Hand-over after the visit to a sheet-metal shop, loading station for blanks

**What they need.** A pneumatic handling manipulator: a floor-standing, hand-guided arm that balances the load with air and carries a suction tool. One operator now waits for the crane, or lifts with a colleague. Other shops ask for the same, so plan on 60 a year.

**Load**
- 100 kg payload. Steel blanks 5 to 8 mm thick, from 0.5 x 0.8 m to 1.0 x 1.5 m, lying flat.
- EN 13155 applies to the grip: twice the load, even at the weakest vacuum allowed in work.

**Where it works**
- Middle of the blank anywhere from 1.3 to 2.0 m from the machine's centre, at heights from 0.2 to 1.5 m. Machine beds are 1.2 m high.
- Pallets and machines stand all round. The operator may keep walking round in one direction.
- The blank must turn through at least 270 degrees.

**Site**
- Floor space 1.25 x 1.25 m, crane hook at 4.2 m. Concrete floor, which may be drilled.
- Their forklift takes 1.0 t.
- Dry, oil-free air at 0.7 MPa, connection G1/2. No electrical supply at the station.
- Indoors, some metal dust.

**Handling and safety**
- No more than 60 N of hand force to move a balanced load.
- On a stop or loss of air, the blank stays gripped and up for at least 5 minutes, and the arm stays put against 100 N at the handles.
- If a blank is lost, the arm must not fly up.
- 200,000 lifts at full load.

**Price.** They will pay about 28,000 euros installed. At our numbers that leaves no money for tooling.

## Design

## What the blank asks of the arm

The 100 kg blank weighs 981 N. I allow 50 kg for the tool and 74 kg for elbow and forearm. Three cases size the structure:

- **Full reach, arm level.** Payload 252 kg m, tool 126, elbow and forearm 130 and links less counterweight -7 make 501 kg m, or 4.9 kN m on the column. The grip's middle lies 110 mm beside the swivel's axis, which can add 0.1.
- **Forearm swung aside.** It twists the links with about 1.9 kN m: (100 x 1.18 + 50 x 1.07 + 74 x 0.3) x 9.81, with the grip's offset turned outward.
- **Blank lost.** The cylinder suddenly has 981 N too much lift at the elbow.

The column's wall is 10 mm. With 7 mm, the edge of its hand hole would see an estimated 204 MPa against the 206 that fatigue allows; by section modulus it now sees 204 x 137 / 185 = 151 MPa. But a load slewed to the other side reverses it, a range of 302 MPa. Whether the 206 covers that must be worked out; if not, the hole must shrink or the wall grow.

## Choosing the layout

| Choice | Taken | Alternative, and why it loses |
|---|---|---|
| Lifting | Parallelogram, 1,300 long | Rope hoist on a jib: the blank swings and tips when gripped off centre |
| Balance | Cylinder in the upper link, pulling a slotted lever | Cylinder pinned from the upper head pivot to 400 along the lower link: its length goes from 599 to 344 mm, and the balancing pressure must change in the same ratio |
| Lift lock | Two clamps on the rod, 15 kN | Disc brake at the pivot: the 11.0 kN needed x 0.265 m = 2.9 kN m, or nine calipers of 326 N m |
| Standing | Anchored base | Free, 1.25 m wide, margin 1.5: 4.9 x 1.5 / 0.625 = 11.8 kN, a machine of 1.1 t; the forklift takes 1.0 t |
| Structure | Laser-cut weldments | Castings: patterns don't pay at 60 a year and this price |

The lower pivot is 2,650 above the floor and the cups hang 1,767 below the elbow pivot. A level arm so puts the cups at 883, near the middle of the working heights, and little reach is lost at either end. A vertical elbow with a 1,070 forearm changes the radius. The forearm hangs below its bracket and cranks down by 220 toward the tool.

## One pressure at every height

The cylinder lies on the upper link's line. Its rod carries two rollers in slots that stand square to the lower link. The pull acts on a lever of 265 x cos(tilt), and the load on 1,300 x cos(tilt). The ratio stays 4.9, so one regulator setting balances at every height.

Payload, tool, forearm and links, less the counterweight, act as about 219 kg at the elbow: 219 x 9.81 x 4.9 = 10.5 kN. Bore 160 with a 32 rod has 19,300 mm² and pulls 13.5 kN at 0.7 MPa; the load takes 0.54 MPa. A 125 bore would pull only 8.0 kN.

On a stop, the rod must be held against 10.5 + 0.1 x 4.9 = 11.0 kN. One clamp of 7.5 kN would need 0.18 MPa to stay trapped in the cylinder, so two sit in the front cap and hold 15 kN. The second makes the cap 70 longer, and with 170 mm of upward travel the levers would run into it.

The piston therefore moves 160 and 140 mm from level. That lifts the cups from 98 to 1,570 mm.

## Links that resist twist

Long slots for the levers open the upper tube, so the lower link must take most of the twist. It is 100 x 80 x 8: 1.9 kN m / (2 x 92 x 72 x 8) = 18 MPa. The upper tube has a 4 mm wall. All four pivots use the same 30 mm pin and the same boss with two needle bearings.

## Three upright joints without motors

| Joint | Bearings | Braking torque at friction 0.35 | Force at the handles |
|---|---|---|---|
| Slew | 32016 pair | 2 calipers x 2 x 840 N x 0.194 = 650 N m | 228 N |
| Elbow | 32012 pair | 2 x 840 x 0.101 = 170 N m | 121 N |
| Swivel | 32007 pair | 170 N m | over 500 N |

The hand supplies all motion. Springs set the calipers with 2,400 N, and air opens them. One caliper design serves four places.

The elbow spindle sees 1.9 kN m on 60 mm, or 90 MPa, and the stress reverses as the forearm swings. It is 42CrMo4. The slew spindle's load turns with it, so its 98 MPa don't reverse, and it is C45. What the notch at the 1.2 mm shoulder fillets adds has to be calculated for both before release.

## Holding the blank

By their full circles, seven 100 mm cups hold 3.3 kN at -60 kPa. At -45 kPa, where the arm locks, they still hold 2.5 kN, 2.5 times the load. A flat cup's effective circle is smaller; twice the load needs 89.1 mm. Each cup slides 25 mm on a soft spring. A feeler foot leads the cups by 60 mm; when a blank is lost it drops and returns the cylinder to its empty pressure.

## Pieces for sixty machines a year

| Pieces | Material | Process, and what it asks |
|---|---|---|
| Base plate | S235 | Flame-cut, drilled |
| Cheeks, floors, webs, flanges | S355 | Laser-cut, welded; bores made after welding |
| Column, links, forearm | S355 tube | Sawn, milled, welded |
| Lever plates | Wear steel 450 HB | Laser-cut; roller track milled before welding |
| Housing, hub, bosses | S355 | Turned |
| Pivot pins | 16MnCr5 | Turned, case-hardened, ground; they are the needles' race |
| Barrel, caps, piston | Aluminium 6061-T6 | Turned; barrel's bore hard anodised |
| Piston rod | C45 | Ground, hard chromed |
| Folded boxes and covers | DC01 | Laser-cut, folded; corners stay open |
| Gripper rails | Aluminium 6063-T6 | Sawn slotted profile |
| Stem sleeves, cup holders | Aluminium 6061-T6 | Turned |
| Handlebars | Stainless 304 | Bent tube |
| Stop buffers | NBR | Laser-cut from sheet |

Each brake disc, and the swivel's carrier, is drilled and reamed together with its mate for the dowels. That avoids close hole positions, but a spare comes with its mate or is reamed to it.

Bearings, seals, valves, thrusters, rod locks, foam guards, ejector and cups are bought.

## Air lines past turning joints

Air enters near the column's top and passes a rotary union and the hollow slew spindle, so the head can turn endlessly. One sleeve arches over the head to the cylinder. Another follows the lower link, loops round the forearm's root and runs down to the tool. A blocking valve sits directly in the cylinder's port, so a burst hose can't empty it.

## Assembly and service

The column is set plumb on jack screws, shimmed and bolted down. The slew unit follows complete, with its locknut preloaded. Then come lower link, upper link with cylinder, counterweight, elbow bracket, forearm and tool. Rubber stops and calipers come off with the joints closed. Changing the cylinder's seals means propping the arm and removing the upper link.

## Check against the brief

| Target | Verdict |
|---|---|
| 100 kg at 0.7 MPa | Met: 13.5 kN against 10.5 |
| Grip twice the load | Not shown: 2.5 times at -45 kPa, but on full circles; the supplier must confirm an effective 89.1 mm, or the cups must grow |
| Smallest blank 0.5 x 0.8 m | Met: cups and feeler cover 0.41 x 0.62 m; on a blank gripped at its middle, the feeler's foot is 10 mm from the edge |
| Heights 0.2 to 1.5 m | Met by the arm: 0.10 to 1.57. Missed by the buttons: at 1.5 the upper release button is at 2.26 m, out of most people's reach |
| Radius 1.3 to 2.0 m | Met: 1.10 to 2.22 at the worst height, with the grip's 110 mm offset turned the wrong way |
| Endless slew; blank turns 270 degrees | Met: no peg in the slew disc, and air comes up the column; 310 degrees |
| Floor 1.25 m, hook 4.2 m | Met: 1.10 square; 3.66 at top of lift |
| 1.0 t | To be weighed: estimates run from 930 to 985 kg |
| G1/2 air, no electricity | Met: G1/2 inlet in the column, and no valve has a coil |
| Metal dust | Open: the bearings are sealed, but dust reaches the piston rod through the upper tube's slots; the front cap needs a wiper |
| 60 N hand force | To be tested |
| 100 N at the handles | Met sideways: 121 N at the elbow, the weakest, at a pad friction of 0.35, which a test must confirm. Met downward: the rod locks hold 15 kN against 11.0 |
| Gripped and up for 5 minutes | To be tested |
| Lost blank | To be tested: the locks hold 15 kN against 981 x 4.9 = 4.8 kN, but the arm rises until they have closed |
| 200,000 lifts | To be tested |
| 28,000 euros | Still to be costed before release; no moulds or patterns, shared pivots and calipers, and stock tube serve it |

Weak spots, and what must change:

- Caliper play lets a locked tool move about 5 mm. The buyer must say whether that counts as staying put; if not, the guide pins need closer holes than 10.2 mm, and reamed seats in the plates that carry them, because only their threads place them now.
- One loaded pressure is set at a time; a different blank weight means turning the knob. If that is forgotten, a light blank would shoot up: a throttle in the inlet of the cylinder's relay valve limits the speed. Its setting must still be found by a test, against the 60 N. Behind the relay, that hand force would overcome a drop of only 60 x 4.9 / 19,300 = 0.015 MPa.
- With a blank at 0.2 m, the undersides of hub and forearm are at 1.68 m, and the forearm's cranked end comes down to 1.3 m, so the operator stands beside them. Foam, 15 mm thick, covers the hub and most of the forearm. A knock to the head stays possible: I have to ask the buyer whether low pallets can be raised.
- With a blank on a 1.2 m bed, the upper release button is at 1.96 m. All the buttons, brake and stop too, must move to the handlebars' lower ends, 1.9 m up at most, with one release button on each bar so that letting go still takes both hands. The two boxes, and a way for their tubes past the ejector and the cup lines, still have to be worked out.

The model that follows has neither the new buttons nor the rod's wiper yet, and its release waits for them.

design.py (build123d, millimetres) builds the pieces and their assembly, and ends with product, the parts list, where each made piece names the folder of its shop programs. Its other words: bodies: what moves as one, the first standing still; joins: how the copies of a body hold; joints: a tree, each at 0 in the pose drawn; flexible: thin and springy; stops: copies that meet at the end of a range; loops: pins that close a linkage; followers: pushed along until they touch; springs: their two ends; cables: drawn only; order: each copy with the way it comes from, and how far; show: about six seconds of the product at work; stands: false if it is held, hung or bolted down; mounted: what a wall, door or bench holds; along: threaded on before the wire is fixed; carries: the load of its use; yearly: how many are made in a year; spec: the ratings, loads, sizes and flows of such a product; drives: what moves each axis; tools: tool points with their payload; tolerances: datums, sizes and fits that matter, by piece. Part 1 of 5:

FILE: design.py
"""Pneumatic handling manipulator: a column, an air-balanced parallelogram arm, a cranked forearm and a suction tool."""

import math
from collections import namedtuple

from build123d import *


# ---------------------------------------------------------------- axes and pose
SLEW, DROOP, FOLD = -40, 30, -135
PIVOT_Z, LINK, LINK_GAP, NOSE, FOREARM = 2650, 1300, 265, 155, 1070
SLEW_DISC_Z, ELBOW_DISC_Z, SWIVEL_DROP = 2393, -58, 710
STROKE_DOWN, STROKE_UP = 160, 140  # piston travel each way from the level arm

# ---------------------------------------------------------------- threads: (major diameter, pitch)
M4, M5, M6, M8, M10, M12, M16, M20 = (4, 0.7), (5, 0.8), (6, 1), (8, 1.25), (10, 1.5), (12, 1.75), (16, 2), (20, 2.5)
M8F, M12F, M16F, M22F, M24F, M36F = (8, 1), (12, 1.25), (16, 1.5), (22, 1), (24, 1.5), (36, 1.5)
G14, G38, G12 = (13.16, 1.337), (16.66, 1.337), (20.96, 1.814)  # ISO 228 pipe threads
CLEAR = {M4: 4.5, M5: 5.5, M6: 6.6, M8: 9, M10: 11, M12: 13.5, M16: 17.5, M20: 22}
CAP_HEAD = {4: 7, 5: 8.5, 6: 10, 8: 13, 10: 16, 12: 18, 16: 24}
SUNK_HEAD = 2.24  # ISO 10642, times the thread
LEAD_IN, TIGHT, SLIDING = 0.5, 0.03, 0.02  # bearing seats are N7, journals g6
SHOULDER_R, FILLET = 1.2, "fillet"  # the radius in the loaded corners of the spindles
DOWEL_D, DOWEL_L, DOWEL_IN = 6, 24, 10  # ISO 8734 pins in reamed holes, and how deep they are pressed into the first piece
DOWEL_SEAT = DOWEL_D - TIGHT


def circle_of(diameter, count, start=0):
    turns = [math.radians(start + 360 * k / count) for k in range(count)]
    return [(diameter / 2 * math.cos(t), diameter / 2 * math.sin(t)) for t in turns]


def corners_of(width, height, x=0, y=0):
    return [(x + i * width / 2, y + j * height / 2) for i in (-1, 1) for j in (-1, 1)]


def polar(radius, angle):
    return radius * math.cos(math.radians(angle)), radius * math.sin(math.radians(angle))


# ---------------------------------------------------------------- base and column
BASE_W, BASE_T, FOOT_W, FOOT_T = 1100, 50, 400, 20
ANCHORS = corners_of(960, 960)  # for four M20 floor anchors
FOOT_BOLTS = corners_of(320, 320)  # their threads also take the eye bolts that lift the base plate
JACK_SCREWS, JACK_L = corners_of(320, 230), 40  # they set the column plumb; the foot is then shimmed and bolted down
GUSSET_L, GUSSET_H, GUSSET_T = 110, 220, 10
COLUMN_D, COLUMN_WALL, COLUMN_TOP = 168, 10, 2220
FLANGE_D, FLANGE_T, FLANGE_BORE = 240, 20, 140
FLANGE_BOLTS = circle_of(205, 8, 22.5)
COLUMN_Z = BASE_T + FOOT_T
COLUMN_L = COLUMN_TOP - FLANGE_T - COLUMN_Z
INLET_Z, INLET_ANGLE = 2105, 225
HATCH_D, HATCH_Z, HATCH_ANGLE = 100, 2122, 90  # a hand hole for the slew's locknut and the rotary union
HATCH_H, HATCH_T, HATCH_SPAN, HATCH_SCREWS = 140, 2, 96, [(0, -60), (0, 60)]

# ---------------------------------------------------------------- the three upright joints; z = 0 in the middle of each brake disc
DISC_T, CARRIER_Z = 15, 28
PEG_D, PEG_H, PEG_STUD = 16, 15, 14  # the slew's peg
STOP_PIN_D, STOP_PIN_L, STOP_PIN_RS = 12, 32, (52, 69)
STOP_PIN_SEAT = STOP_PIN_D - TIGHT
STOP_RS, STOP_T, STOP_Z, STOP_SLIT = (44, 84), 15, 11, 10.5
ELBOW_STOP_ARC, SWIVEL_STOP_ARC = 43, 25  # degrees from the fixed pins to where the moving ones touch the block
# ISO 355 taper rollers (bore, outside, width, cup width), lip seals, locknuts (thread, outside, width)
SLEW_BEARING, SLEW_SEAL, SLEW_NUT = (80, 125, 29, 22), (100, 130, 12), ((80, 2), 105, 15)
ELBOW_BEARING, ELBOW_SEAL, ELBOW_NUT = (60, 95, 23, 17.5), (70, 100, 10), ((60, 2), 80, 11)
SWIVEL_BEARING, SWIVEL_SEAL, SWIVEL_NUT = (35, 62, 18, 14), (45, 65, 8), ((35, 1.5), 52, 9)
# where the back faces of the lower and the upper cone lie
SLEW_CONES, ELBOW_CONES, SWIVEL_CONES = (COLUMN_TOP - SLEW_DISC_Z, -22), (-192, -20), (52, 110)
SLEW_DISC_D, NECK_D, SLEW_PEG_R, SLEW_CALIPERS_AT = 420, 158, 145, (-90, 90)
SLEW_DISC_SCREWS, SLEW_DOWELS = circle_of(144, 8), circle_of(144, 2, 22.5)
SLEW_FLANGE_D, SLEW_FLANGE_T, SLEW_PILOT, SLEW_SPIGOT = 170, 16, 60, 16
SLEW_SLEEVE_L = 65
SLEW_NUT_Z = SLEW_CONES[0] - SLEW_SLEEVE_L
SLEW_END = SLEW_NUT_Z - SLEW_NUT[2] - 6
SLEW_SCREWS = [polar(73, a + side) for side in (0, 180) for a in (-40, -14, 14, 40)]  # between the cheeks
ELBOW_DISC_D, HUB_D, HUB_NECK_D, HUB_STEP, HUB_END = 234, 148, 130, -68, -218
ELBOW_DISC_SCREWS, ELBOW_DOWELS = circle_of(115, 6, 30), circle_of(115, 2, 60)
ELBOW_FLANGE_D, ELBOW_FLANGE_T, ELBOW_END = 112, 16, -208
ELBOW_SCREWS = circle_of(94, 8, 22.5)
SWIVEL_DISC_D, SWIVEL_D, SWIVEL_PINS_AT, SWIVEL_CALIPER_AT = 234, 90, -60, 90
WRIST_D, WRIST_T, WRIST_PILOT, CARRIER_T = 160, 15, 72, 15
WRIST_SCREWS, CARRIER_SCREWS, TOOL_SCREWS = circle_of(138, 4, 45), circle_of(77, 4, 45), circle_of(68, 4)
CARRIER_DOWELS, TOOL_DOWELS = circle_of(77, 2), circle_of(76, 2, 22.5)
TOOL_FLANGE_D, TOOL_FLANGE_T, TOOL_PILOT, SWIVEL_END = 86, 10, 30, 122

# ---------------------------------------------------------------- floating brake caliper; x = 0 at the disc's rim
PAD_D, PAD_T, PAD_X, PAD_GAP = 30, 5, -16, 1
GUIDED_PAD_T, PAD_PLAY = 20, 0.2  # the upper pad slides in the jaw, which takes its drag
JAW = DISC_T / 2 + PAD_GAP + PAD_T
GUIDED_PAD_Z = DISC_T / 2 + PAD_GAP + GUIDED_PAD_T
CALIPER_W, CALIPER_TOP, CALIPER_BOTTOM, CALIPER_FRONT, CALIPER_BACK, THROAT_X = 56, 50, -22, -39, 26, 4
EAR_W, EAR_TOP = 102, 25
BRAKE_D, BRAKE_H, BRAKE_NOSE, BRAKE_ROD, BRAKE_ROD_L, BRAKE_PORT_Z = 86, 36, 12, 16, 45, 12  # spring thruster, bore 80
GUIDE_D, GUIDE_STUD, GUIDE_PINS = 10, 13, [(15, -41), (15, 41)]
GUIDE_HOLE = 10.2  # the caliper floats on two pins that only their threads place
TONGUE_W, TONGUE_END, FORK_GAP = 104, 28, 58  # the carrier ends in a fork: with its two pins out, the caliper slides off the disc

# ---------------------------------------------------------------- head and pivots
FLOOR_T, CHEEK_T, CHEEK_GAP, WEB_T = 20, 12, 120, 10
CHEEK_Y = CHEEK_GAP / 2 + CHEEK_T
FLOOR_Z = SLEW_DISC_Z + CARRIER_Z
CHEEK_Z = FLOOR_Z + FLOOR_T
HEAD_HALF, HEAD_TOP, HEAD_BROW, HEAD_SHOULDER = 105, 2960, 45, 2725
LOW_WEB_H, TOP_WEB_H, TOP_WEB_Z = 60, 100, 2835
BOX_SCREWS = corners_of(100, 260, -30, 2705)  # x and z on the cheeks
SUPPLY_WAY, RESERVOIR_WAY, ARM_WAY, WAY_D = (0, 2482), (58, 2482), (-55, 2785), 34  # hose holes
PIN_D, PIN_PLAY, PIN_PROUD, PIN_LEAD_IN, KEEPER_T, KEEPER_BITE = 30, 0.04, 12, 1, 5, 5
KEEPER_W, KEEPER_L, KEEPER_X = 28, 64, -24
KEEPER_SLOT, KEEPER_SLOT_R = (CHEEK_Y - 0.1, KEEPER_T + 0.3), 0.5  # its place along the pin, its width and its corners
KEEPER_SCREWS = [(KEEPER_X - 2, -20), (KEEPER_X - 2, 20)]
BOSS_D, BOSS_L, NEEDLE_D, NEEDLE_W, NEEDLE_SEAL_W = 56, 117.2, 37, 38, 4
THRUST_D, THRUST_T, THRUST_SEAT = 48, 2, 1
THRUST_Z = BOSS_L / 2 - THRUST_SEAT
NEEDLE_Z = THRUST_Z - NEEDLE_SEAL_W - NEEDLE_W

# ---------------------------------------------------------------- links, lever and counterweight; x along the link
LINK_W, LINK_H, TUBE_WALL, TUBE_R, LINK_END = 100, 80, 4, 8, 42
LOWER_WALL, LOWER_R = 8, 12  # hot-finished, EN 10210: the lower link takes the twist of a forearm that is swung aside
WEIGHT_X, WEIGHT_D, WEIGHT_L, WEIGHT_FLAT = -660, 210, 310, 76
TAIL_PLATE_W, TAIL_PLATE_H, TAIL_PLATE_T = 114, 136, 12
TAIL_X = WEIGHT_X + WEIGHT_FLAT + TAIL_PLATE_T
WEIGHT_SCREWS, WEIGHT_SEAT_W = corners_of(64, 108), TAIL_PLATE_W + 1
LEVER_X, LEVER_T, LEVER_Y, LEVER_TOP, FORK_ROOT = 975, 10, 22.5, 275, 198
LEVER_HEEL, LEVER_TOE, LEVER_TAB = 800, 1020, (815, 1005)
LEVER_WAY, LEVER_WAY_W = (758, 1190), 15  # slots in the upper link
ROLLER_D, ROLLER_W, ROLLER_BORE, ROLLER_PLAY = 35, 19, 15, 0.03
FORK_W, LEVER_SLOT_W = ROLLER_D + 0.2, LEVER_T + 0.4
LEVER_HOLES = [(LEVER_TAB[0] + 25, 0), (LEVER_TAB[1] - 25, 0)]  # they hold the lever on the mill
ARM_HOSE_Y, ARM_CLIPS = -40, (300, 650, 1130)

# ---------------------------------------------------------------- lift cylinder, the rear half of the upper link
BORE, BARREL_D, ROD_D, ROD_PLAY = 160, 170, 32, 0.08
# The front cap is long enough to hold both rod locks
CAP_D, CAP_FLAT, REAR_CAP_T, FRONT_CAP_T, SPIGOT, END_PLATE_T = 176, 86, 16, 146, 33, 14
MOUTH_D, MOUTH_L, MOUTH_TAPER = BORE + 2, 16, 4  # the seals pass the screw holes untouched, and enter the bore at 14 degrees
PISTON_T, BUMPER_T, ROD_SEAT, BUSH_D, BUSH_L, ROD_SEAL = 40, 8, 14, 44, 26, (32, 42, 7.5)
CAP_SCREWS, CAP_DOWELS, BARREL_SCREW_Z, BARREL_SCREWS = corners_of(62, 108), [(-56, -44), (56, 44)], 10, range(15, 360, 30)
DOWEL_SLOT_W, DOWEL_SLOT_RUN = DOWEL_D + SLIDING, 2  # an end plate has a hole for one dowel, and for the other a slot that points at it
DOWEL_SLOT_AT, DOWEL_HOLE_AT = CAP_DOWELS
DOWEL_SLOT_ANGLE = math.degrees(math.atan2(DOWEL_HOLE_AT[1], DOWEL_HOLE_AT[0]))
LOCK_D, LOCK_L, LOCK_FOOT, LOCK_Z, LOCK_PITCH = 65, 150, 30, -38.5, 70  # two clamping cartridges, across the front cap from the far side
# Two screws in the rear cap are the top stop. They are drawn right back; 60 in, they hold the tool 295 lower
TOP_STOPS, TOP_STOP_D, TOP_STOP_T, TOP_STOP_L = [(0, -58), (0, 58)], 32, 6, 140
REAR_CAP_X = 122
BARREL_X = REAR_CAP_X + REAR_CAP_T
BARREL_L = 2 * (SPIGOT + BUMPER_T) + TOP_STOP_T + PISTON_T + STROKE_DOWN + STROKE_UP
FRONT_CAP_X = BARREL_X + BARREL_L
UPPER_TUBE_X = FRONT_CAP_X + FRONT_CAP_T + END_PLATE_T
# The shoes only keep the eye from turning: they clear the link's raw bore by 1.5 a side, and by 0.7 in the tightest tube of EN 10219
EYE_W, EYE_H, EYE_BACK, EYE_FRONT, ROD_STUD, SHOE_T, SHOE_WEAR = 26, 55, -52, 22, 24, 7, 1.5
SHOE_SCREWS = [(-36, 0), (6, 0)]
PISTON_X = BARREL_X + SPIGOT + TOP_STOP_T + BUMPER_T - (LEVER_X - STROKE_UP)  # its rear face, from the rollers
ROD_X = PISTON_X + PISTON_T - ROD_SEAT
ROD_L = EYE_BACK - ROD_X
CLIP_Y = EYE_W / 2 + ROLLER_W + 0.2
PORT_X, DECK_W, DECK_T = FRONT_CAP_X + 43, 100, 6
REAR_DECK_X, FRONT_DECK_X, DECK_SCREW_Y = BARREL_X - 8, FRONT_CAP_X + 78, 11
DECK_SCREWS = [(x, y) for x in (REAR_DECK_X, FRONT_DECK_X) for y in (-DECK_SCREW_Y, DECK_SCREW_Y)]
HOOD, HOOD_X, HOOD_PILLARS, LOCK_WAY_X = (334, 96), 463, [(-130, 28), (110, 30)], 440
RELAY, RELAY_X, RELAY_SCREWS, DECK_VALVES = (56, 50, 40), 520, [(-22, -19), (22, 19)], {"Set-down valve": (415, -27)}
THROTTLE_END = 66  # the throttle in the relay's inlet, from the relay's middle
SENSE_Z, MAIN_Z, PILOT_Z, MAIN_PORT_L, PILOT_PORT_L = 8, 25, 50, 10, 24  # ports of relay and blocking valve, above the deck

# ---------------------------------------------------------------- elbow bracket and forearm
ELBOW_FLOOR_Z = ELBOW_DISC_Z + CARRIER_Z
ELBOW_WEB_X, ELBOW_WEB_TOP, ELBOW_WAY = 66, 240, (-22, 105)
SLOPE_FOOT, SLOPE_TOP = (205, 85), (50, 310)
SLOPE_ANGLE = math.degrees(math.atan2(SLOPE_TOP[1] - SLOPE_FOOT[1], SLOPE_FOOT[0] - SLOPE_TOP[0]))
COVER_L, COVER_T, COVER_SCREWS = 250, 4, (-165, -35)
FLOOR_LEAD_IN = 1.5  # it clears the radius under the spindle's flange
ELBOW_FLOOR_W = 2 * CHEEK_Y + 16  # the cheeks stand on the floor, and are welded from outside, clear of the spindle's flange
FORE_W, FORE_Z, CRANK = 80, -167, 220
CRANK_L = CRANK * math.sqrt(2)
WRIST_Z = SWIVEL_CONES[1] - SWIVEL_DROP
UPRIGHT_L = FORE_Z - CRANK - WRIST_Z - WRIST_T
HUB_FLAT, HUB_SEAT_W = 62, FORE_W + 0.5
FORE_CLIPS, UPRIGHT_CLIP = (330, 720), 70
JUNCTION, JUNCTION_PILLARS = (130, 72), [(-40, 22), (40, -22)]
FOAM_T, FOAM_L, HUB_FOAM_H = 15, 115, 140  # guards for the operator's head

# ---------------------------------------------------------------- boxes, valves and hoses
SHEET, PILLAR_STUD, PILLAR_THREAD = 1.5, 6, {50: M4, 80: M5, 100: M5}
HOSE_D, TOOL_HOSE_D, GROMMET_HOLE, CLIP_H, CLIP_SCREW_Y = 22, 18, 28, 12.5, 20
MAIN, BRANCH, PILOT = 12, 8, 4  # polyurethane tubes
VALVE, VALVE_SCREWS, VALVE_PITCH = (72, 34, 25), [(-29, -10), (29, 10)], {3: 18, 4: 14, 5: 11, 6: 10}  # by the number of ports
REGULATOR, REGULATOR_SCREWS, REGULATOR_PORT = (76, 52, 40), [(-31, -19), (31, 19)], 29
PORTS = {"Shuttle valve": ("out", "column", "ceiling"),
         "Check valve": ("in", "tap", "out"),
         "Supply guard": ("pilot", "in", "deck", "brakes"),
         "Selector valve": ("pilot", "out", "empty", "load"),
         "Brake valve": ("lock", "arm", "pilot", "slew", "far slew", "in"),
         "Set-down valve": ("out", "in", "through", "sense"),
         "Tee block": ("part", "load", "grip", "buttons", "in"),
         "Grip valve": ("reset", "in", "set", "out"),
         "Release valve": ("load", "permit", "upper", "lower"),
         "Permit valve": ("blow-off", "permit", "in", "reset"),
         "Part valve": ("vacuum", "gate", "indicator", "set", "in"),
         "Load valve": ("empty", "reset", "loaded", "set", "in"),
         "Vacuum gate": ("vacuum", "empty", "in", "out")}
PORT_H, LID_PLAY = 8, 1
BOX, BOX_DEPTH, BOX_AT, BOX_SPACER, PANEL_T, DOOR_RIM = (300, 400), 100, (-20, 2750), 20, 6, 20
BOX_PILLARS = corners_of(256, 356)
BOX_VALVES = {"Shuttle valve": (-104, 75), "Check valve": (12, -146), "Selector valve": (95, 50), "Supply guard": (98, 100), "Brake valve": (85, 150)}
BOX_REGULATORS = {"Filter regulator": (-92, -85), "Empty regulator": (-6, 115), "Load regulator": (95, -14)}
DISTRIBUTOR_AT = (0, -45)
ARCH_AT, DROP_AT, LOOP_AT, DRAINS_AT, GLAND_Z, BUTTON_HOLE = -110, -42, -30, (-20, 28, 78), 69, 22.3
RESERVOIR_D, RESERVOIR_L, RESERVOIR_OFF = 110, 330, 76

# ---------------------------------------------------------------- tool; z = 0 in the swivel disc
POST_W, POST_WALL, POST_R, POST_CAP_D, POST_CAP_T, POST_FOOT_T = 50, 6, 9, 90, 12, 10
RAIL_W, RAIL_Z, LONG_RAIL, CROSS_RAIL, SPINE_T = 30, -679, 1330, 340, 12
GRIP_X, CUP_PITCH, CROSS_Y = 110, 120, 219
SPINE_Z = RAIL_Z + RAIL_W / 2
POST_FOOT_Z = SPINE_Z + SPINE_T
POST_Z = POST_FOOT_Z + POST_FOOT_T
POST_TOP = -DISC_T / 2 - POST_CAP_T
POST_SCREWS = corners_of(56, 100)
SPINE_SCREWS = [(GRIP_X + x, y) for y in (-CROSS_Y, 0, CROSS_Y) for x in (-40, 40)]
SLOT, SLOT_LIP, SLOT_WIDE, SLOT_DEEP, RAIL_CORE = 8.2, 2.2, 16.5, 9, 6.8  # 30 x 30 profile with 8 mm slots
BRACKET_W, BRACKET_L, BRACKET_OUT, BRACKET_SCREWS = 54, 47, 27, [(-19, 0), (19, 0)]
SLEEVE_D, SLEEVE_L, COLLAR_D, COLLAR_T, STEM_D, STEM_PLAY, STEM_TRAVEL = 50, 164, 60, 12, 16, 0.06, 25
HOLDER_D, HOLDER_L, POCKET_D, POCKET_L, STEM_STUD, BUFFER_T = 48, 90, 28, 52, 12, 3
SPRING_D, SPRING_WIRE, SPRING_FREE, SPRING_COILS = 20, 1.2, 88, 14  # 0.22 N/mm: with its weight a stem gives from 11 N to 17 N
STEM_NUT_H = 10  # the load hangs on a nut, which is locked against the stem's shoulder
HOLDER_Z = -SLEEVE_L - STEM_TRAVEL
CUP_D, CUP_H = 100, 26
FEELER_X, FEELER_D, FEELER_L, RAIL_STOP_H = 320, 26, 335, 60
FEELER_TRAVEL = 90  # the foot leads the cups by 60, and rises as they come down on the sheet
# With no sheet under the foot, the washer on the feeler's top holds down the plunger of a valve
FEELER_WASHER_D, FEELER_WASHER_T, FEELER_VALVE, FEELER_FLANGE_T, PLUNGER_D, PLUNGER_L, PLUNGER_TRAVEL = 62, 2.5, (24, 15, 28), 5, 5, 20, 3
# Spanner flats as (across, from z, to z)
ROD_FLATS, STEM_FLATS, SLEEVE_FLATS = (27, ROD_L - 26, ROD_L - 10), (14, 12, 26), (55, -SLEEVE_L, COLLAR_T - SLEEVE_L)
HOLDER_FLATS, GUIDE_FLATS = (41, -80, -62), (22, -26, -10)
BAR_D, BAR_WALL, BAR_R, BAR_Y, BAR_X, BAR_H, BAR_ENDS = 25, 2, 50, 150, -295, 445, (35, 127)
BAR_BOSS_D, BAR_BOSS_BORE, BAR_BOSS_L = 12, 7, 29  # bosses through the tube take the screws' grip
BAR_Z = POST_Z + BAR_BOSS_L / 2
BAR_FOOT_SCREWS, BAR_TOP_SCREW, YOKE_T = (-25, 15), 112, 8
YOKE_Z = BAR_Z + BAR_H - BAR_BOSS_L / 2 - YOKE_T
BUTTON_BOX, BUTTON_BOX_AT, BUTTONS, BUTTON_PILLARS = (64, 350), (-202, -375), (135, 90, 50, 10, -130), [(18, -162), (-18, 162)]
BUTTON_WAY, BUTTON_D, BUTTON_L = -60, 20, 38  # the hose leaves through the desk
STOP_AT = (-156, -27)  # the mushroom button, lowest of all, in the box's side toward the handlebars
DESK_T, DESK_SCREWS = 6, [(BUTTON_BOX_AT[0], BAR_Z + BAR_H), (BUTTON_BOX_AT[0], BAR_Z), (-95, BAR_Z)]
EJECTOR, EJECTOR_AT, EJECTOR_SCREWS = (96, 200, 66), (-116, -466), [(22, -70), (22, 30)]
TANK_AT, TANK_D, TANK_WALL, TANK_Z, TANK_L, TANK_END_D, TANK_END_T = (105, -32), 101.6, 3, -531, 180, 110, 8
TOOL_BOX, TOOL_BOX_DEPTH, TOOL_BOX_AT, TOOL_LID_RIM = (216, 370), 86, (-17, -225), 12
TOOL_PILLARS, TOOL_PANEL_SCREWS = corners_of(120, 334), (-70, -222, -374)
TOOL_VALVES = {"Tee block": (46, 107), "Grip valve": (45, -14), "Release valve": (-45, -105), "Permit valve": (-60, -45),
               "Part valve": (-55, 120), "Load valve": (-55, 45), "Vacuum gate": (45, 45)}
TOOL_WAYS = {TOOL_HOSE_D: (-80, -366), 12: (-64, -324), BRANCH: (-95, -295)}  # x and z of the hoses to buttons, preselector and ejector
TOOL_FEED, FEELER_WAY = (68, 110), 10  # the sleeve comes straight in through the lid; the feeler's tubes leave underneath
TOOL_GLAND_Z, TOOL_GLANDS = 57, (-62, -132)
PRESELECTOR_Z, PRESELECTOR_SCREWS = -297, [(0, -55), (0, 55)]
MANIFOLD, MANIFOLD_AT, MANIFOLD_SCREWS = (104, 44, 30), (GRIP_X, 66), [(-46, 0), (46, 0)]
MANIFOLD_PORTS = [(x, y) for y in (-11, 11) for x in (-33, -11, 11, 33)]

# ---------------------------------------------------------------- faces: the z of each points out of the work
UP, DOWN, NEAR, FAR = Location(), Rot(180, 0, 0), Rot(90, 0, 0), Rot(90, 0, 0) * Rot(0, 180, 0)
AHEAD = Plane.YZ.location
BACK = AHEAD * Rot(0, 180, 0)
STAND, HANG = (Align.CENTER, Align.CENTER, Align.MIN), (Align.CENTER, Align.CENTER, Align.MAX)


def on(face, points, z=0, flip=False):
    """Places at these points of a face, z above it; flipped, they look the other way."""
    return [face * Pos(x, y, z) * (DOWN if flip else UP) for x, y in points]


def shifted(points, x=0, y=0, turn=0):
    """Points moved by x and y, and then turned about the origin."""
    c, s = math.cos(math.radians(turn)), math.sin(math.radians(turn))
    return [((u + x) * c - (v + y) * s, (u + x) * s + (v + y) * c) for u, v in points]


# ---------------------------------------------------------------- sketches and features
HoleRow = namedtuple("HoleRow", "place d depth through thread thread_depth sink", defaults=(None, None, None))
TWIST_DRILL = 25  # larger holes have a flat floor
HOLE_TABLE, SECTIONS = [], []  # the holes and turned sections of what was built, as a drawing lists them


def outline(*points):
    """A closed outline; a third number rounds that corner."""
    with BuildSketch() as sketch:
        with BuildLine():
            Polyline(*[p[:2] for p in points], close=True)
        make_face()
        for x, y, radius in (p for p in points if len(p) == 3):
            fillet(sketch.vertices().sort_by_distance((x, y, 0))[0], radius)
    return sketch.sketch


def half_section(*points):
    """The half section of a turned piece as (diameter, z); a third number chamfers that corner, and FILLET rounds it."""
    plain, corners = [Vector(p[0] / 2, p[1]) for p in points], []
    for k, p in enumerate(points):
        here, beside = plain[k], (plain[k - 1], plain[(k + 1) % len(plain)])
        if p[2:] == (FILLET,):
            corners.append((here.X, here.Y, SHOULDER_R))
        else:
            corners += [(v.X, v.Y) for v in ([here + (v - here).normalized() * p[2] for v in beside] if len(p) == 3 else [here])]
    SECTIONS.append([corner[:2] for corner in corners])
    return Plane.XZ * outline(*corners)


def hollow_section(width, height, wall=TUBE_WALL, radius=TUBE_R):
    with BuildSketch() as sketch:
        RectangleRounded(width, height, radius)
        RectangleRounded(width - 2 * wall, height - 2 * wall, radius - wall, mode=Mode.SUBTRACT)
    return sketch.sketch


def cut_holes(places, diameter, depth, pointed=False):
    with Locations(*places):
        Cylinder(diameter / 2, depth, align=HANG, mode=Mode.SUBTRACT)
    if pointed:
        with Locations(*[place * Pos(0, 0, -depth) for place in places]):
            Cone(0, diameter / 2, diameter / 2 / math.tan(math.radians(59)), align=HANG, mode=Mode.SUBTRACT)


def core_of(thread):
    return round((thread[0] - thread[1]) * 10) / 10


def drilled(places, diameter, depth, through=True):
    cut_holes(places, diameter, depth, pointed=not through)
    HOLE_TABLE.extend(HoleRow(place, diameter, depth, through) for place in places)


def tapped(places, thread, depth, through=True, drill_depth=None):
    """A blind thread is drilled three pitches deeper."""
    drill_depth = drill_depth or (depth if through else depth + 3 * thread[1])
    cut_holes(places, thread[0], depth)
    if not through:
        cut_holes(places, core_of(thread), drill_depth, pointed=core_of(thread) <= TWIST_DRILL)
    HOLE_TABLE.extend(HoleRow(place, core_of(thread), drill_depth, through, thread, depth) for place in places)


def countersunk(places, thread, depth, below=0):
    """The screw's head lies flush, or so much below the face."""
    head = SUNK_HEAD * thread[0] + 2 * below
    cut_holes(places, CLEAR[thread], depth)
    with Locations(*places):
        Cone(0, head / 2, head / 2, align=HANG, mode=Mode.SUBTRACT)
    HOLE_TABLE.extend(HoleRow(place, CLEAR[thread], depth, True, sink=head) for place in places)


def dowel_seats(places):
    drilled(places, DOWEL_SEAT, DOWEL_IN + 2, through=False)


def lead_in(place, diameter, size):
    with Locations(place):
        Cone(diameter / 2 - size, diameter / 2 + size, 2 * size, align=HANG, mode=Mode.SUBTRACT)


def spanner_flats(across, z0, z1):
    with Locations(*[(side * across, 0, z0) for side in (-1, 1)]):
        Box(across, 2 * across, z1 - z0, align=STAND, mode=Mode.SUBTRACT)


def thread_at(thread, z0, z1, male=True, x=0, y=0):
    return {"male": male, "d": thread[0], "pitch": thread[1], "from": [x, y, z0], "to": [x, y, z1]}


def relief(thread, z0, z1, under=0):
    """The run-out groove of a male thread, as corners of a half section."""
    root = round(thread[0] - 1.5 * thread[1], 1)
    return [(thread[0] - under, z0), (root, z0), (root, z1)]


def caliper_seat(radius, angle, thickness):
    """The fork and the threads of the guide pins, in a plate that carries a caliper."""
    with BuildSketch() as fork:
        with Locations(Rot(0, 0, angle) * Pos(radius + CALIPER_FRONT - 3, 0)):
            RectangleRounded(2 * FORK_GAP, FORK_GAP, 4, align=(Align.MIN, Align.CENTER))
    extrude(fork.sketch, thickness, mode=Mode.SUBTRACT)
    tapped(on(UP, shifted(GUIDE_PINS, radius, turn=angle), thickness), M8, thickness)


def stop_pins_at(angle):
    return [polar(radius, angle) for radius in STOP_PIN_RS]


def pivot_seats(pivots):
    """A cheek's pin bores, each with the two threads of its keeper."""
    for x, y in pivots:
        drilled(on(UP, [(x, y)], CHEEK_T), PIN_D, CHEEK_T)
        lead_in(Pos(x, y) * DOWN, PIN_D, PIN_LEAD_IN)
        tapped(on(UP, shifted(KEEPER_SCREWS, x, y), CHEEK_T), M8, CHEEK_T)


def folded_tray(width, height, depth):
    """Sheet folded up on four sides, with an inner radius of one thickness; the corners stay open."""
    bend = 2 * SHEET
    for span, run, plane in ((width, height, Plane.XZ), (height, width, Plane.YZ)):
        half = span / 2
        channel = outline((-half, depth), (-half, 0, bend), (half, 0, bend), (half, depth), (half - SHEET, depth),
                          (half - SHEET, SHEET, SHEET), (SHEET - half, SHEET, SHEET), (SHEET - half, depth))
        extrude(plane * channel, run / 2 - bend, both=True)


def hose_notch(wall, depth, diameter):
    """A notch in a tray's rim; wall is a face with its origin on the rim and its y toward the rim."""
    cut_holes([wall * Pos(0, -depth, 0)], diameter, SHEET)
    with Locations(wall):
        Box(diameter, 2 * depth, SHEET, align=HANG, mode=Mode.SUBTRACT)


# ================================================================ base and column
def make_base_plate():
    with BuildPart() as part:
        with BuildSketch():
            RectangleRounded(BASE_W, BASE_W, 10)
        extrude(amount=BASE_T)
        drilled(on(UP, ANCHORS, BASE_T), CLEAR[M20], BASE_T)
        tapped(on(UP, FOOT_BOLTS, BASE_T), M20, 31, through=False)
    return part.part


def make_foot_plate():
    with BuildPart() as part:
        with BuildSketch():
            RectangleRounded(FOOT_W, FOOT_W, 20)
            Circle(30, mode=Mode.SUBTRACT)
        extrude(amount=FOOT_T)
        drilled(on(UP, FOOT_BOLTS, FOOT_T), CLEAR[M20], FOOT_T)
        tapped(on(UP, JACK_SCREWS, FOOT_T), M12, FOOT_T)
    return part.part


def make_gusset():
    with BuildPart() as part:
        extrude(outline((12, 0), (GUSSET_L, 0), (GUSSET_L, 15), (15, GUSSET_H), (0, GUSSET_H), (0, 12)), GUSSET_T)
    return part.part


INLET = Rot(0, 0, INLET_ANGLE) * Pos(COLUMN_D / 2, 0, INLET_Z - COLUMN_Z) * AHEAD
HATCH = Rot(0, 0, HATCH_ANGLE) * Pos(0, 0, HATCH_Z - COLUMN_Z)


def make_column_tube():
    with BuildPart() as part:
        with BuildSketch():
            Circle(COLUMN_D / 2)
            Circle(COLUMN_D / 2 - COLUMN_WALL, mode=Mode.SUBTRACT)
        extrude(amount=COLUMN_L)
        tapped([INLET], G12, 2 * COLUMN_WALL)
        drilled([HATCH * Pos(COLUMN_D / 2, 0, 0) * AHEAD], HATCH_D, COLUMN_D / 5)
        tapped(on(HATCH * AHEAD, HATCH_SCREWS, COLUMN_D / 2), M5, COLUMN_WALL + 1)
    return part.part


def make_column_hatch():
    with BuildPart() as part:
        with BuildSketch(Plane.XZ.rotated((0, 0, -HATCH_SPAN / 2))):
            with Locations((COLUMN_D / 2, 0)):
                Rectangle(HATCH_T, HATCH_H, align=(Align.MIN, Align.CENTER))
        revolve(axis=Axis.Z, revolution_arc=HATCH_SPAN)
        drilled(on(AHEAD, HATCH_SCREWS, COLUMN_D / 2 + HATCH_T), CLEAR[M5], HATCH_T + 1)
    return part.part


def make_column_flange():
    with BuildPart() as part:
        with BuildSketch():
            Circle(FLANGE_D / 2)
            Circle(FLANGE_BORE / 2, mode=Mode.SUBTRACT)
        extrude(amount=FLANGE_T)
        drilled(on(UP, FLANGE_BOLTS, FLANGE_T), CLEAR[M16], FLANGE_T)
    return part.part


# ================================================================ slew, elbow and swivel
def bearing_seats(bearing, cones, bottom, top):
    """The bore of a housing for two taper rollers set back to back, from the top down."""
    _, outside, width, _ = bearing
    seat, shoulder = outside - TIGHT, outside - round(outside / 10)
    return [(seat, top, LEAD_IN), (seat, cones[1] - width), (shoulder, cones[1] - width, LEAD_IN),
            (shoulder, cones[0] + width, LEAD_IN), (seat, cones[0] + width), (seat, bottom, LEAD_IN)]


NIPPLE = Pos(0, NECK_D / 2, sum(SLEW_CONES) / 2) * FAR  # between the bearings


def make_slew_housing():
    top, foot, end = -DISC_T / 2, SLEW_CONES[0], SLEW_CONES[0] - SLEW_SPIGOT
    _, seal_d, seal_w = SLEW_SEAL
    with BuildPart() as part:
        revolve(half_section((FLANGE_BORE - 0.1, end, 1), (FLANGE_BORE - 0.1, foot), (FLANGE_D, foot, 1), (FLANGE_D, foot + FLANGE_T, 1),
                             (NECK_D, foot + FLANGE_T, 2), (NECK_D, top, 1), (seal_d, top, 1), (seal_d, top - seal_w),
                             *bearing_seats(SLEW_BEARING, SLEW_CONES, end + seal_w, top - seal_w), (seal_d, end + seal_w), (seal_d, end, 1)), Axis.Z)
        tapped(on(UP, FLANGE_BOLTS, foot, flip=True), M16, FLANGE_T)
        tapped(on(UP, SLEW_DISC_SCREWS, top), M6, 12, through=False)
        dowel_seats(on(UP, SLEW_DOWELS, top))
        tapped([NIPPLE], M8F, 24)
    return part.part


def make_slew_disc():
    with BuildPart() as part:
        with BuildSketch():
            Circle(SLEW_DISC_D / 2)
            Circle(SLEW_SEAL[0] / 2 + 3, mode=Mode.SUBTRACT)
        extrude(amount=DISC_T)
        countersunk(on(UP, SLEW_DISC_SCREWS, DISC_T), M6, DISC_T)
        drilled(on(UP, SLEW_DOWELS, DISC_T), DOWEL_D, DISC_T)
        tapped(on(UP, circle_of(2 * SLEW_PEG_R, 12), DISC_T), M12F, DISC_T)  # for the stop pegs
    return part.part


def make_slew_spindle():
    journal, land, nut = SLEW_BEARING[0] - SLIDING, SLEW_SEAL[0], SLEW_NUT[0]
    under, top = CARRIER_Z - SLEW_FLANGE_T, CARRIER_Z + 6
    with BuildPart() as part:
        revolve(half_section((core_of(G12), SLEW_END), (journal, SLEW_END, 1.5), *relief(nut, SLEW_NUT_Z - 1, SLEW_NUT_Z + 4, SLIDING), (journal, SLEW_NUT_Z + 4),
                             (journal, SLEW_CONES[1], FILLET), (land, SLEW_CONES[1], 1), (land, under, FILLET), (SLEW_FLANGE_D, under, 1), (SLEW_FLANGE_D, CARRIER_Z, 1),
                             (SLEW_PILOT - 0.05, CARRIER_Z), (SLEW_PILOT - 0.05, top, 1), (core_of(G12), top)), Axis.Z)
        tapped([Pos(0, 0, top), Pos(0, 0, SLEW_END) * DOWN], G12, 16)  # the air passes up the spindle
        tapped(on(UP, SLEW_SCREWS, CARRIER_Z), M12, SLEW_FLANGE_T)
    return part.part


def make_slew_sleeve():
    bore, land = SLEW_BEARING[0] + 0.1, SLEW_SEAL[0]
    with BuildPart() as part:
        revolve(half_section((bore, 0, LEAD_IN), (land, 0, LEAD_IN), (land, SLEW_SLEEVE_L, 2), (bore, SLEW_SLEEVE_L, LEAD_IN)), Axis.Z)
    return part.part


def stop_block(arc):
    apex, (x, y) = STOP_PIN_D / 2 / math.sin(math.radians(arc)), polar(2 * STOP_RS[1], arc)
    with BuildPart() as part:
        with BuildSketch():
            Circle(STOP_RS[1])
            Circle(STOP_RS[0], mode=Mode.SUBTRACT)
            Polygon((apex, 0), (apex + x, -y), (apex + x, y), align=None, mode=Mode.INTERSECT)
            Rectangle(STOP_PIN_RS[1], STOP_SLIT, align=(Align.MIN, Align.CENTER), mode=Mode.SUBTRACT)
            with Locations(*stop_pins_at(0)):
                Circle(STOP_PIN_D / 2, mode=Mode.SUBTRACT)
        extrude(amount=STOP_T)
    return part.part


def make_elbow_buffer():
    return stop_block(ELBOW_STOP_ARC)


def make_swivel_buffer():
    return stop_block(SWIVEL_STOP_ARC)


def make_stop_peg():
    with BuildPart() as part:
        revolve(half_section((0, -PEG_STUD), (M12F[0], -PEG_STUD, 1), *relief(M12F, -2, 0), (PEG_D, 0), (PEG_D, PEG_H, LEAD_IN), (0, PEG_H)), Axis.Z)
        drilled([Pos(0, PEG_D / 2, PEG_H / 2) * FAR], 4, PEG_D)  # for a tommy bar
    return part.part


def make_elbow_spindle():
    journal, land, nut = ELBOW_BEARING[0] - SLIDING, ELBOW_SEAL[0] - 0.03, ELBOW_NUT[0]
    under = CARRIER_Z + FLOOR_T
    top = under + ELBOW_FLANGE_T
    with BuildPart() as part:
        revolve(half_section((0, ELBOW_END), (journal, ELBOW_END, 1.5), *relief(nut, ELBOW_CONES[0] - 2, ELBOW_CONES[0] + 3, SLIDING), (journal, ELBOW_CONES[0] + 3),
                             (journal, ELBOW_CONES[1], FILLET), (land, ELBOW_CONES[1], 1), (land, under, FILLET), (ELBOW_FLANGE_D, under, LEAD_IN), (ELBOW_FLANGE_D, top, 1), (0, top)), Axis.Z)
        drilled(on(UP, ELBOW_SCREWS, top), CLEAR[M10], ELBOW_FLANGE_T)
    return part.part


HUB_PORT = Pos(0, -HUB_D / 2, ELBOW_CONES[0] - ELBOW_NUT[2] / 2) * NEAR  # for grease, and the key of the locknut's screw


def make_elbow_hub():
    top = -DISC_T / 2
    _, seal_d, seal_w = ELBOW_SEAL
    with BuildPart() as part:
        revolve(half_section((HUB_D, HUB_END, 2), (HUB_D, HUB_STEP, 4), (HUB_NECK_D, HUB_STEP), (HUB_NECK_D, top, 1), (seal_d, top, 1), (seal_d, top - seal_w),
                             *bearing_seats(ELBOW_BEARING, ELBOW_CONES, HUB_END, top - seal_w)), Axis.Z)
        with Locations((HUB_FLAT, 0, FORE_Z)):
            Box(HUB_D, HUB_D, HUB_SEAT_W, align=(Align.MIN, Align.CENTER, Align.CENTER), mode=Mode.SUBTRACT)
        tapped(on(UP, ELBOW_DISC_SCREWS, top), M6, 12, through=False)
        dowel_seats(on(UP, ELBOW_DOWELS, top))
        tapped([HUB_PORT], M8, (HUB_D - ELBOW_BEARING[1]) / 2 + 1)
    return part.part


def make_elbow_disc():
    with BuildPart() as part:
        with BuildSketch():
            Circle(ELBOW_DISC_D / 2)
            Circle(ELBOW_SEAL[0] / 2 + 3, mode=Mode.SUBTRACT)
        extrude(amount=DISC_T)
        countersunk(on(UP, ELBOW_DISC_SCREWS, DISC_T), M6, DISC_T)
        drilled(on(UP, ELBOW_DOWELS, DISC_T), DOWEL_D, DISC_T)
        drilled(on(UP, stop_pins_at(0), DISC_T), STOP_PIN_SEAT, DISC_T)
    return part.part


def make_swivel_housing():
    foot, top = CARRIER_Z + CARRIER_T, SWIVEL_CONES[1]
    _, seal_d, seal_w = SWIVEL_SEAL
    with BuildPart() as part:
        revolve(half_section((SWIVEL_D, foot, LEAD_IN), (SWIVEL_D, top - WRIST_T, 2), (WRIST_D, top - WRIST_T, 1), (WRIST_D, top, 1), (WRIST_PILOT - 0.05, top),
                             (WRIST_PILOT - 0.05, top + 4, 1), *bearing_seats(SWIVEL_BEARING, SWIVEL_CONES, foot + seal_w, top + 4),
                             (seal_d, foot + seal_w), (seal_d, foot, LEAD_IN)), Axis.Z)
        tapped(on(UP, WRIST_SCREWS, top), M10, WRIST_T)
        tapped(on(UP, CARRIER_SCREWS, foot, flip=True), M5, 12, through=False)
        dowel_seats(on(UP, CARRIER_DOWELS, foot, flip=True))
    return part.part


def make_swivel_carrier():
    radius = SWIVEL_DISC_D / 2
    back, end, y = -STOP_RS[1], radius + TONGUE_END, TONGUE_W / 2
    with BuildPart() as part:
        with BuildSketch():
            add(Rot(0, 0, SWIVEL_CALIPER_AT) * outline((back, -y, 40), (end, -y, 8), (end, y, 8), (back, y, 40)))
            Circle(SWIVEL_SEAL[0] / 2 + 2, mode=Mode.SUBTRACT)
        extrude(amount=CARRIER_T)
        caliper_seat(radius, SWIVEL_CALIPER_AT, CARRIER_T)
        countersunk(on(UP, CARRIER_SCREWS, flip=True), M5, CARRIER_T)
        drilled(on(UP, CARRIER_DOWELS, flip=True), DOWEL_D, CARRIER_T)
        drilled(on(UP, stop_pins_at(SWIVEL_CALIPER_AT + 180), CARRIER_T), STOP_PIN_SEAT, CARRIER_T)
    return part.part


def make_swivel_spindle():
    journal, land, nut = SWIVEL_BEARING[0] - SLIDING, SWIVEL_SEAL[0], SWIVEL_NUT[0]
    under, pilot = DISC_T / 2, TOOL_PILOT - 0.05
    top = under + TOOL_FLANGE_T
    with BuildPart() as part:
        revolve(half_section((0, -14), (pilot, -14, 1), (pilot, under), (TOOL_FLANGE_D, under, LEAD_IN), (TOOL_FLANGE_D, top, LEAD_IN), (land, top),
                             (land, SWIVEL_CONES[0], 1), (journal, SWIVEL_CONES[0]), *relief(nut, SWIVEL_CONES[1] - 3, SWIVEL_CONES[1] + 1, SLIDING),
                             (journal, SWIVEL_CONES[1] + 1), (journal, SWIVEL_END, 1.2), (0, SWIVEL_END)), Axis.Z)
        drilled(on(UP, TOOL_SCREWS, top), CLEAR[M8], TOOL_FLANGE_T)
    return part.part


def make_swivel_disc():
    with BuildPart() as part:
        with BuildSketch():
            Circle(SWIVEL_DISC_D / 2)
        extrude(amount=DISC_T)
        drilled([Pos(0, 0, DISC_T)], TOOL_PILOT + 1, DISC_T)
        drilled(on(UP, TOOL_SCREWS, DISC_T), CLEAR[M8], DISC_T)
        drilled(on(UP, TOOL_DOWELS, DISC_T), DOWEL_D, DISC_T)
        drilled(on(UP, stop_pins_at(SWIVEL_PINS_AT), DISC_T), STOP_PIN_SEAT, DISC_T)
    return part.part


def make_caliper():
    side = outline((CALIPER_FRONT, CALIPER_BOTTOM), (CALIPER_BACK, CALIPER_BOTTOM), (CALIPER_BACK, CALIPER_TOP), (CALIPER_FRONT, CALIPER_TOP),
                   (CALIPER_FRONT, JAW), (THROAT_X, JAW), (THROAT_X, -JAW), (CALIPER_FRONT, -JAW))
    with BuildPart() as part:
        extrude(Plane.XZ * side, CALIPER_W / 2, both=True)
        with Locations((THROAT_X, 0, CALIPER_BOTTOM)):
            Box(CALIPER_BACK - THROAT_X, EAR_W, EAR_TOP - CALIPER_BOTTOM, align=(Align.MIN, Align.CENTER, Align.MIN))
        drilled([Pos(PAD_X, 0, CALIPER_TOP)], PAD_D + PAD_PLAY, CALIPER_TOP - JAW)
        tapped([Pos(PAD_X, 0, CALIPER_TOP)], M36F, BRAKE_NOSE + 1, through=False)
        tapped([Pos(PAD_X, 0, CALIPER_BOTTOM) * DOWN], M8, -CALIPER_BOTTOM - JAW)
        drilled(on(UP, GUIDE_PINS, EAR_TOP), GUIDE_HOLE, EAR_TOP - CALIPER_BOTTOM)
    return part.part


# ================================================================ head
def make_head_floor():
    x, y, end = HEAD_HALF + 12, CHEEK_Y + 14, SLEW_DISC_D / 2 + TONGUE_END
    with BuildPart() as part:
        near = [(-x, -y, 15), (-TONGUE_W / 2, -y, 15), (-TONGUE_W / 2, -end, 8), (TONGUE_W / 2, -end, 8), (TONGUE_W / 2, -y, 15), (x, -y, 15)]
        extrude(outline(*near, *[(-u, -v, radius) for u, v, radius in near]), FLOOR_T)
        drilled([Pos(0, 0, FLOOR_T)], SLEW_PILOT, FLOOR_T)
        drilled(on(UP, SLEW_SCREWS, FLOOR_T), CLEAR[M12], FLOOR_T)
        for angle in SLEW_CALIPERS_AT:
            caliper_seat(SLEW_DISC_D / 2, angle, FLOOR_T)
        tapped(on(UP, [polar(SLEW_PEG_R, SLEW_CALIPERS_AT[0])], FLOOR_T), M12F, FLOOR_T)
    return part.part


HEAD_PIVOTS = [(0, PIVOT_Z - CHEEK_Z), (0, PIVOT_Z + LINK_GAP - CHEEK_Z)]


def make_head_cheek():
    top, shoulder = HEAD_TOP - CHEEK_Z, HEAD_SHOULDER - CHEEK_Z
    with BuildPart() as part:
        extrude(outline((-HEAD_HALF, 0), (HEAD_HALF, 0), (HEAD_HALF, shoulder, 15), (HEAD_BROW, shoulder + 50, 20), (HEAD_BROW, top, 40), (-HEAD_HALF, top, 20)), CHEEK_T)
        pivot_seats(HEAD_PIVOTS)
        tapped(on(UP, shifted(BOX_SCREWS, 0, -CHEEK_Z), CHEEK_T), M8, CHEEK_T)
        drilled(on(UP, shifted([SUPPLY_WAY, RESERVOIR_WAY, ARM_WAY], 0, -CHEEK_Z), CHEEK_T), WAY_D, CHEEK_T)
    return part.part

def make_head_web(height):
    with BuildPart() as part:
        Box(CHEEK_GAP, height, WEB_T, align=(Align.CENTER, Align.MIN, Align.MIN))
    return part.part


def make_low_web():
    return make_head_web(LOW_WEB_H)


def make_top_web():
    return make_head_web(TOP_WEB_H)


def make_box_spacer():
    with BuildPart() as part:
        with BuildSketch():
            Circle(15)
        extrude(amount=BOX_SPACER)
        drilled([Pos(0, 0, BOX_SPACER)], CLEAR[M8], BOX_SPACER)
    return part.part


BOX_MOUNTS = shifted(BOX_SCREWS, -BOX_AT[0], -BOX_AT[1])
BOX_WAY = shifted([ARM_WAY], -BOX_AT[0], -BOX_AT[1])
BOX_GLANDS = [Pos(ARCH_AT, BOX[1] / 2, GLAND_Z) * FAR, Pos(-BOX[0] / 2, LOOP_AT, GLAND_Z) * BACK]
BOX_DROP = Pos(DROP_AT, BOX[1] / 2, GLAND_Z) * FAR
BOX_DRAINS = [Pos(x, -BOX[1] / 2, GLAND_Z) * NEAR for x in DRAINS_AT]


def make_valve_box():
    with BuildPart() as part:
        folded_tray(*BOX, BOX_DEPTH)
        drilled(on(UP, BOX_MOUNTS, SHEET), CLEAR[M8], SHEET)
        drilled(on(UP, BOX_WAY, SHEET), WAY_D, SHEET)
        drilled(BOX_GLANDS + BOX_DRAINS, GROMMET_HOLE, SHEET)
        drilled([BOX_DROP], BUTTON_HOLE, SHEET)
    return part.part


def make_valve_panel():
    with BuildPart() as part:
        with BuildSketch():
            RectangleRounded(BOX[0] - 16, BOX[1] - 16, 6)
        extrude(amount=PANEL_T)
        drilled(on(UP, BOX_MOUNTS, PANEL_T), CLEAR[M8], PANEL_T)
        drilled(on(UP, BOX_WAY, PANEL_T), WAY_D, PANEL_T)
        tapped(on(UP, BOX_PILLARS, PANEL_T), M5, PANEL_T)
        for units, screws in ((BOX_VALVES, VALVE_SCREWS), (BOX_REGULATORS, REGULATOR_SCREWS)):
            tapped(on(UP, [p for at in units.values() for p in shifted(screws, *at)], PANEL_T), M4, PANEL_T)
        tapped(on(UP, shifted(MANIFOLD_SCREWS, *DISTRIBUTOR_AT), PANEL_T), M5, PANEL_T)
    return part.part


def make_box_door():
    with BuildPart() as part:
        folded_tray(*[side + 2 * (SHEET + LID_PLAY) for side in BOX], DOOR_RIM)
        drilled(on(UP, BOX_PILLARS, SHEET), CLEAR[M5], SHEET)
        for name, diameter in (("Load regulator", 36), ("Empty regulator", GROMMET_HOLE)):
            x, y = BOX_REGULATORS[name]
            drilled([Pos(x, -y, SHEET)], diameter, SHEET)
    return part.part


# ================================================================ pivots and links
def make_pivot_boss():
    half, d, seat, recess = BOSS_L / 2, BOSS_D - 0.04, NEEDLE_D - TIGHT, THRUST_D + 0.3
    bore = [(recess, half), (recess, THRUST_Z), (seat, THRUST_Z, LEAD_IN), (seat, NEEDLE_Z), (32, NEEDLE_Z)]
    with BuildPart() as part:
        revolve(half_section((d, -half, 1), (d, half, 1), *bore, *[(p[0], -p[1], *p[2:]) for p in bore[::-1]]), Axis.Z)
    return part.part


def make_pivot_pin():
    d = PIN_D - PIN_PLAY
    with BuildPart() as part:
        revolve(half_section((0, -CHEEK_Y), (d, -CHEEK_Y, 1), (d, CHEEK_Y + PIN_PROUD, 1), (0, CHEEK_Y + PIN_PROUD)), Axis.Z)
        with BuildSketch(Plane.XZ):
            with Locations((PIN_D / 2 - KEEPER_BITE, KEEPER_SLOT[0])):
                RectangleRounded(PIN_D, KEEPER_SLOT[1], KEEPER_SLOT_R, align=(Align.MIN, Align.MIN))
        extrude(amount=PIN_D, both=True, mode=Mode.SUBTRACT)
    return part.part


def make_keeper():
    with BuildPart() as part:
        with BuildSketch():
            with Locations((KEEPER_X - 0.5, 0)):
                RectangleRounded(KEEPER_W, KEEPER_L, 3)
        extrude(amount=KEEPER_T)
        drilled(on(UP, KEEPER_SCREWS, KEEPER_T), CLEAR[M8], KEEPER_T)
    return part.part


def make_thrust_washer():
    with BuildPart() as part:
        with BuildSketch():
            Circle(THRUST_D / 2)
            Circle(PIN_D / 2 + 0.25, mode=Mode.SUBTRACT)
        extrude(amount=THRUST_T)
    return part.part


def link_tube(start, end, pivots, wall=TUBE_WALL, radius=TUBE_R):
    extrude(Plane.YZ.offset(start) * hollow_section(LINK_W, LINK_H, wall, radius), end - start)
    drilled([Pos(x, -LINK_W / 2, 0) * NEAR for x in pivots], BOSS_D, LINK_W)


def lever_slots(ends, width):
    with BuildSketch() as slots:
        with Locations(*[(sum(ends) / 2, y) for y in (-LEVER_Y, LEVER_Y)]):
            SlotCenterToCenter(ends[1] - ends[0], width)
    extrude(slots.sketch, LINK_H, both=True, mode=Mode.SUBTRACT)


def make_lower_link():
    with BuildPart() as part:
        link_tube(TAIL_X, LINK + LINK_END, (0, LINK), LOWER_WALL, LOWER_R)
        lever_slots(LEVER_TAB, LEVER_SLOT_W)
        tapped(on(UP, [(x, ARM_HOSE_Y + CLIP_SCREW_Y) for x in ARM_CLIPS], LINK_H / 2), M4, LOWER_WALL)
    return part.part


def make_lever_plate(fork=FORK_W):
    top = LINK_H / 2
    with BuildPart() as part:
        extrude(outline((LEVER_TAB[0], -top), (LEVER_TAB[1], -top), (LEVER_TAB[1], top), (LEVER_TOE, top), (LEVER_TOE, LEVER_TOP, 8), (LEVER_X - 50, LEVER_TOP, 8),
                        (LEVER_X - 68, 155, 40), (LEVER_HEEL, top + 12), (LEVER_HEEL, top), (LEVER_TAB[0], top)), LEVER_T)
        with BuildSketch():
            with Locations((LEVER_X, LEVER_TOP)):
                SlotCenterToCenter(2 * (LEVER_TOP - FORK_ROOT), fork, rotation=90)
        extrude(amount=LEVER_T, mode=Mode.SUBTRACT)
        drilled(on(UP, LEVER_HOLES, LEVER_T), CLEAR[M10], LEVER_T)
    return part.part


def make_tail_plate():
    with BuildPart() as part:
        with BuildSketch():
            RectangleRounded(TAIL_PLATE_W, TAIL_PLATE_H, 8)
        extrude(amount=TAIL_PLATE_T)
        drilled(on(UP, WEIGHT_SCREWS, TAIL_PLATE_T), CLEAR[M12], TAIL_PLATE_T)
    return part.part


def make_counterweight():
    half = WEIGHT_L / 2
    with BuildPart() as part:
        revolve(half_section((0, -half), (WEIGHT_D, -half, 5), (WEIGHT_D, half, 5), (0, half)), Axis.Z)
        with Locations((WEIGHT_FLAT, 0, 0)):
            Box(WEIGHT_D, WEIGHT_D, WEIGHT_SEAT_W, align=(Align.MIN, Align.CENTER, Align.CENTER), mode=Mode.SUBTRACT)
        tapped(on(AHEAD, shifted(WEIGHT_SCREWS, turn=90), WEIGHT_FLAT), M12, 22, through=False)
        tapped([Pos(0, WEIGHT_D / 2, 0) * FAR], M12, 22, through=False)  # for an eye bolt
    return part.part


def make_upper_stub():
    with BuildPart() as part:
        link_tube(-LINK_END, REAR_CAP_X - END_PLATE_T, (0,))
    return part.part


def make_upper_link():
    with BuildPart() as part:
        link_tube(UPPER_TUBE_X, LINK + LINK_END, (LINK,))
        lever_slots(LEVER_WAY, LEVER_WAY_W)
    return part.part


# ================================================================ lift cylinder
def make_end_plate(slotted=True):
    with BuildPart() as part:
        with BuildSketch():
            Circle(CAP_FLAT)
            RectangleRounded(LINK_W - 16, LINK_H - 2 * TUBE_WALL, 8, mode=Mode.SUBTRACT)
            if slotted:
                with Locations(DOWEL_SLOT_AT):
                    SlotCenterToCenter(DOWEL_SLOT_RUN, DOWEL_SLOT_W, rotation=DOWEL_SLOT_ANGLE, mode=Mode.SUBTRACT)
        extrude(amount=END_PLATE_T)
        drilled(on(UP, CAP_SCREWS, END_PLATE_T), CLEAR[M10], END_PLATE_T)
        drilled(on(UP, [DOWEL_HOLE_AT], END_PLATE_T), DOWEL_D, END_PLATE_T)
        drilled(on(UP, TOP_STOPS, END_PLATE_T), CLEAR[M12], END_PLATE_T)
    return part.part


RING_CORD, RING_ROOT, RING_GROOVE, RING_AT = 4, BORE - 6.4, 5, 26  # groove for O-ring 153 x 4, from the barrel's end
ROD_SEAL_Z, AIR_WAY_R, AIR_WAY_D = SPIGOT - BUSH_L - ROD_SEAL[2], 56, 12


def round_the_barrel(diameter, z):
    return [Rot(0, 0, turn) * Pos(diameter / 2, 0, z) * AHEAD for turn in BARREL_SCREWS]


def cap_section(thickness):
    """The outside of a cylinder cap from its back to its spigot; z = 0 where the barrel ends."""
    spigot, a, b = BORE - 0.1, RING_AT - RING_GROOVE / 2, RING_AT + RING_GROOVE / 2
    return [(CAP_D, -thickness, 1), (CAP_D, 0, 1), (MOUTH_D - 0.1, 0), (MOUTH_D - 0.1, MOUTH_L - 0.5, LEAD_IN), (spigot, MOUTH_L - 0.5),
            (spigot, a), (RING_ROOT, a), (RING_ROOT, b), (spigot, b), (spigot, SPIGOT, 1)]


def cap_features(thickness, deck_z):
    """The flat for the valve deck, and the threads for the deck, the end plate and the barrel."""
    split(bisect_by=Plane.XZ.offset(-CAP_FLAT), keep=Keep.TOP)
    tapped([Pos(x, CAP_FLAT, deck_z) * FAR for x in (-DECK_SCREW_Y, DECK_SCREW_Y)], M6, 12, through=False)
    tapped(on(UP, CAP_SCREWS, -thickness, flip=True), M10, 20, through=False)
    dowel_seats(on(UP, CAP_DOWELS, -thickness, flip=True))
    tapped(round_the_barrel(MOUTH_D - 0.1, BARREL_SCREW_Z), M6, 14, through=False)
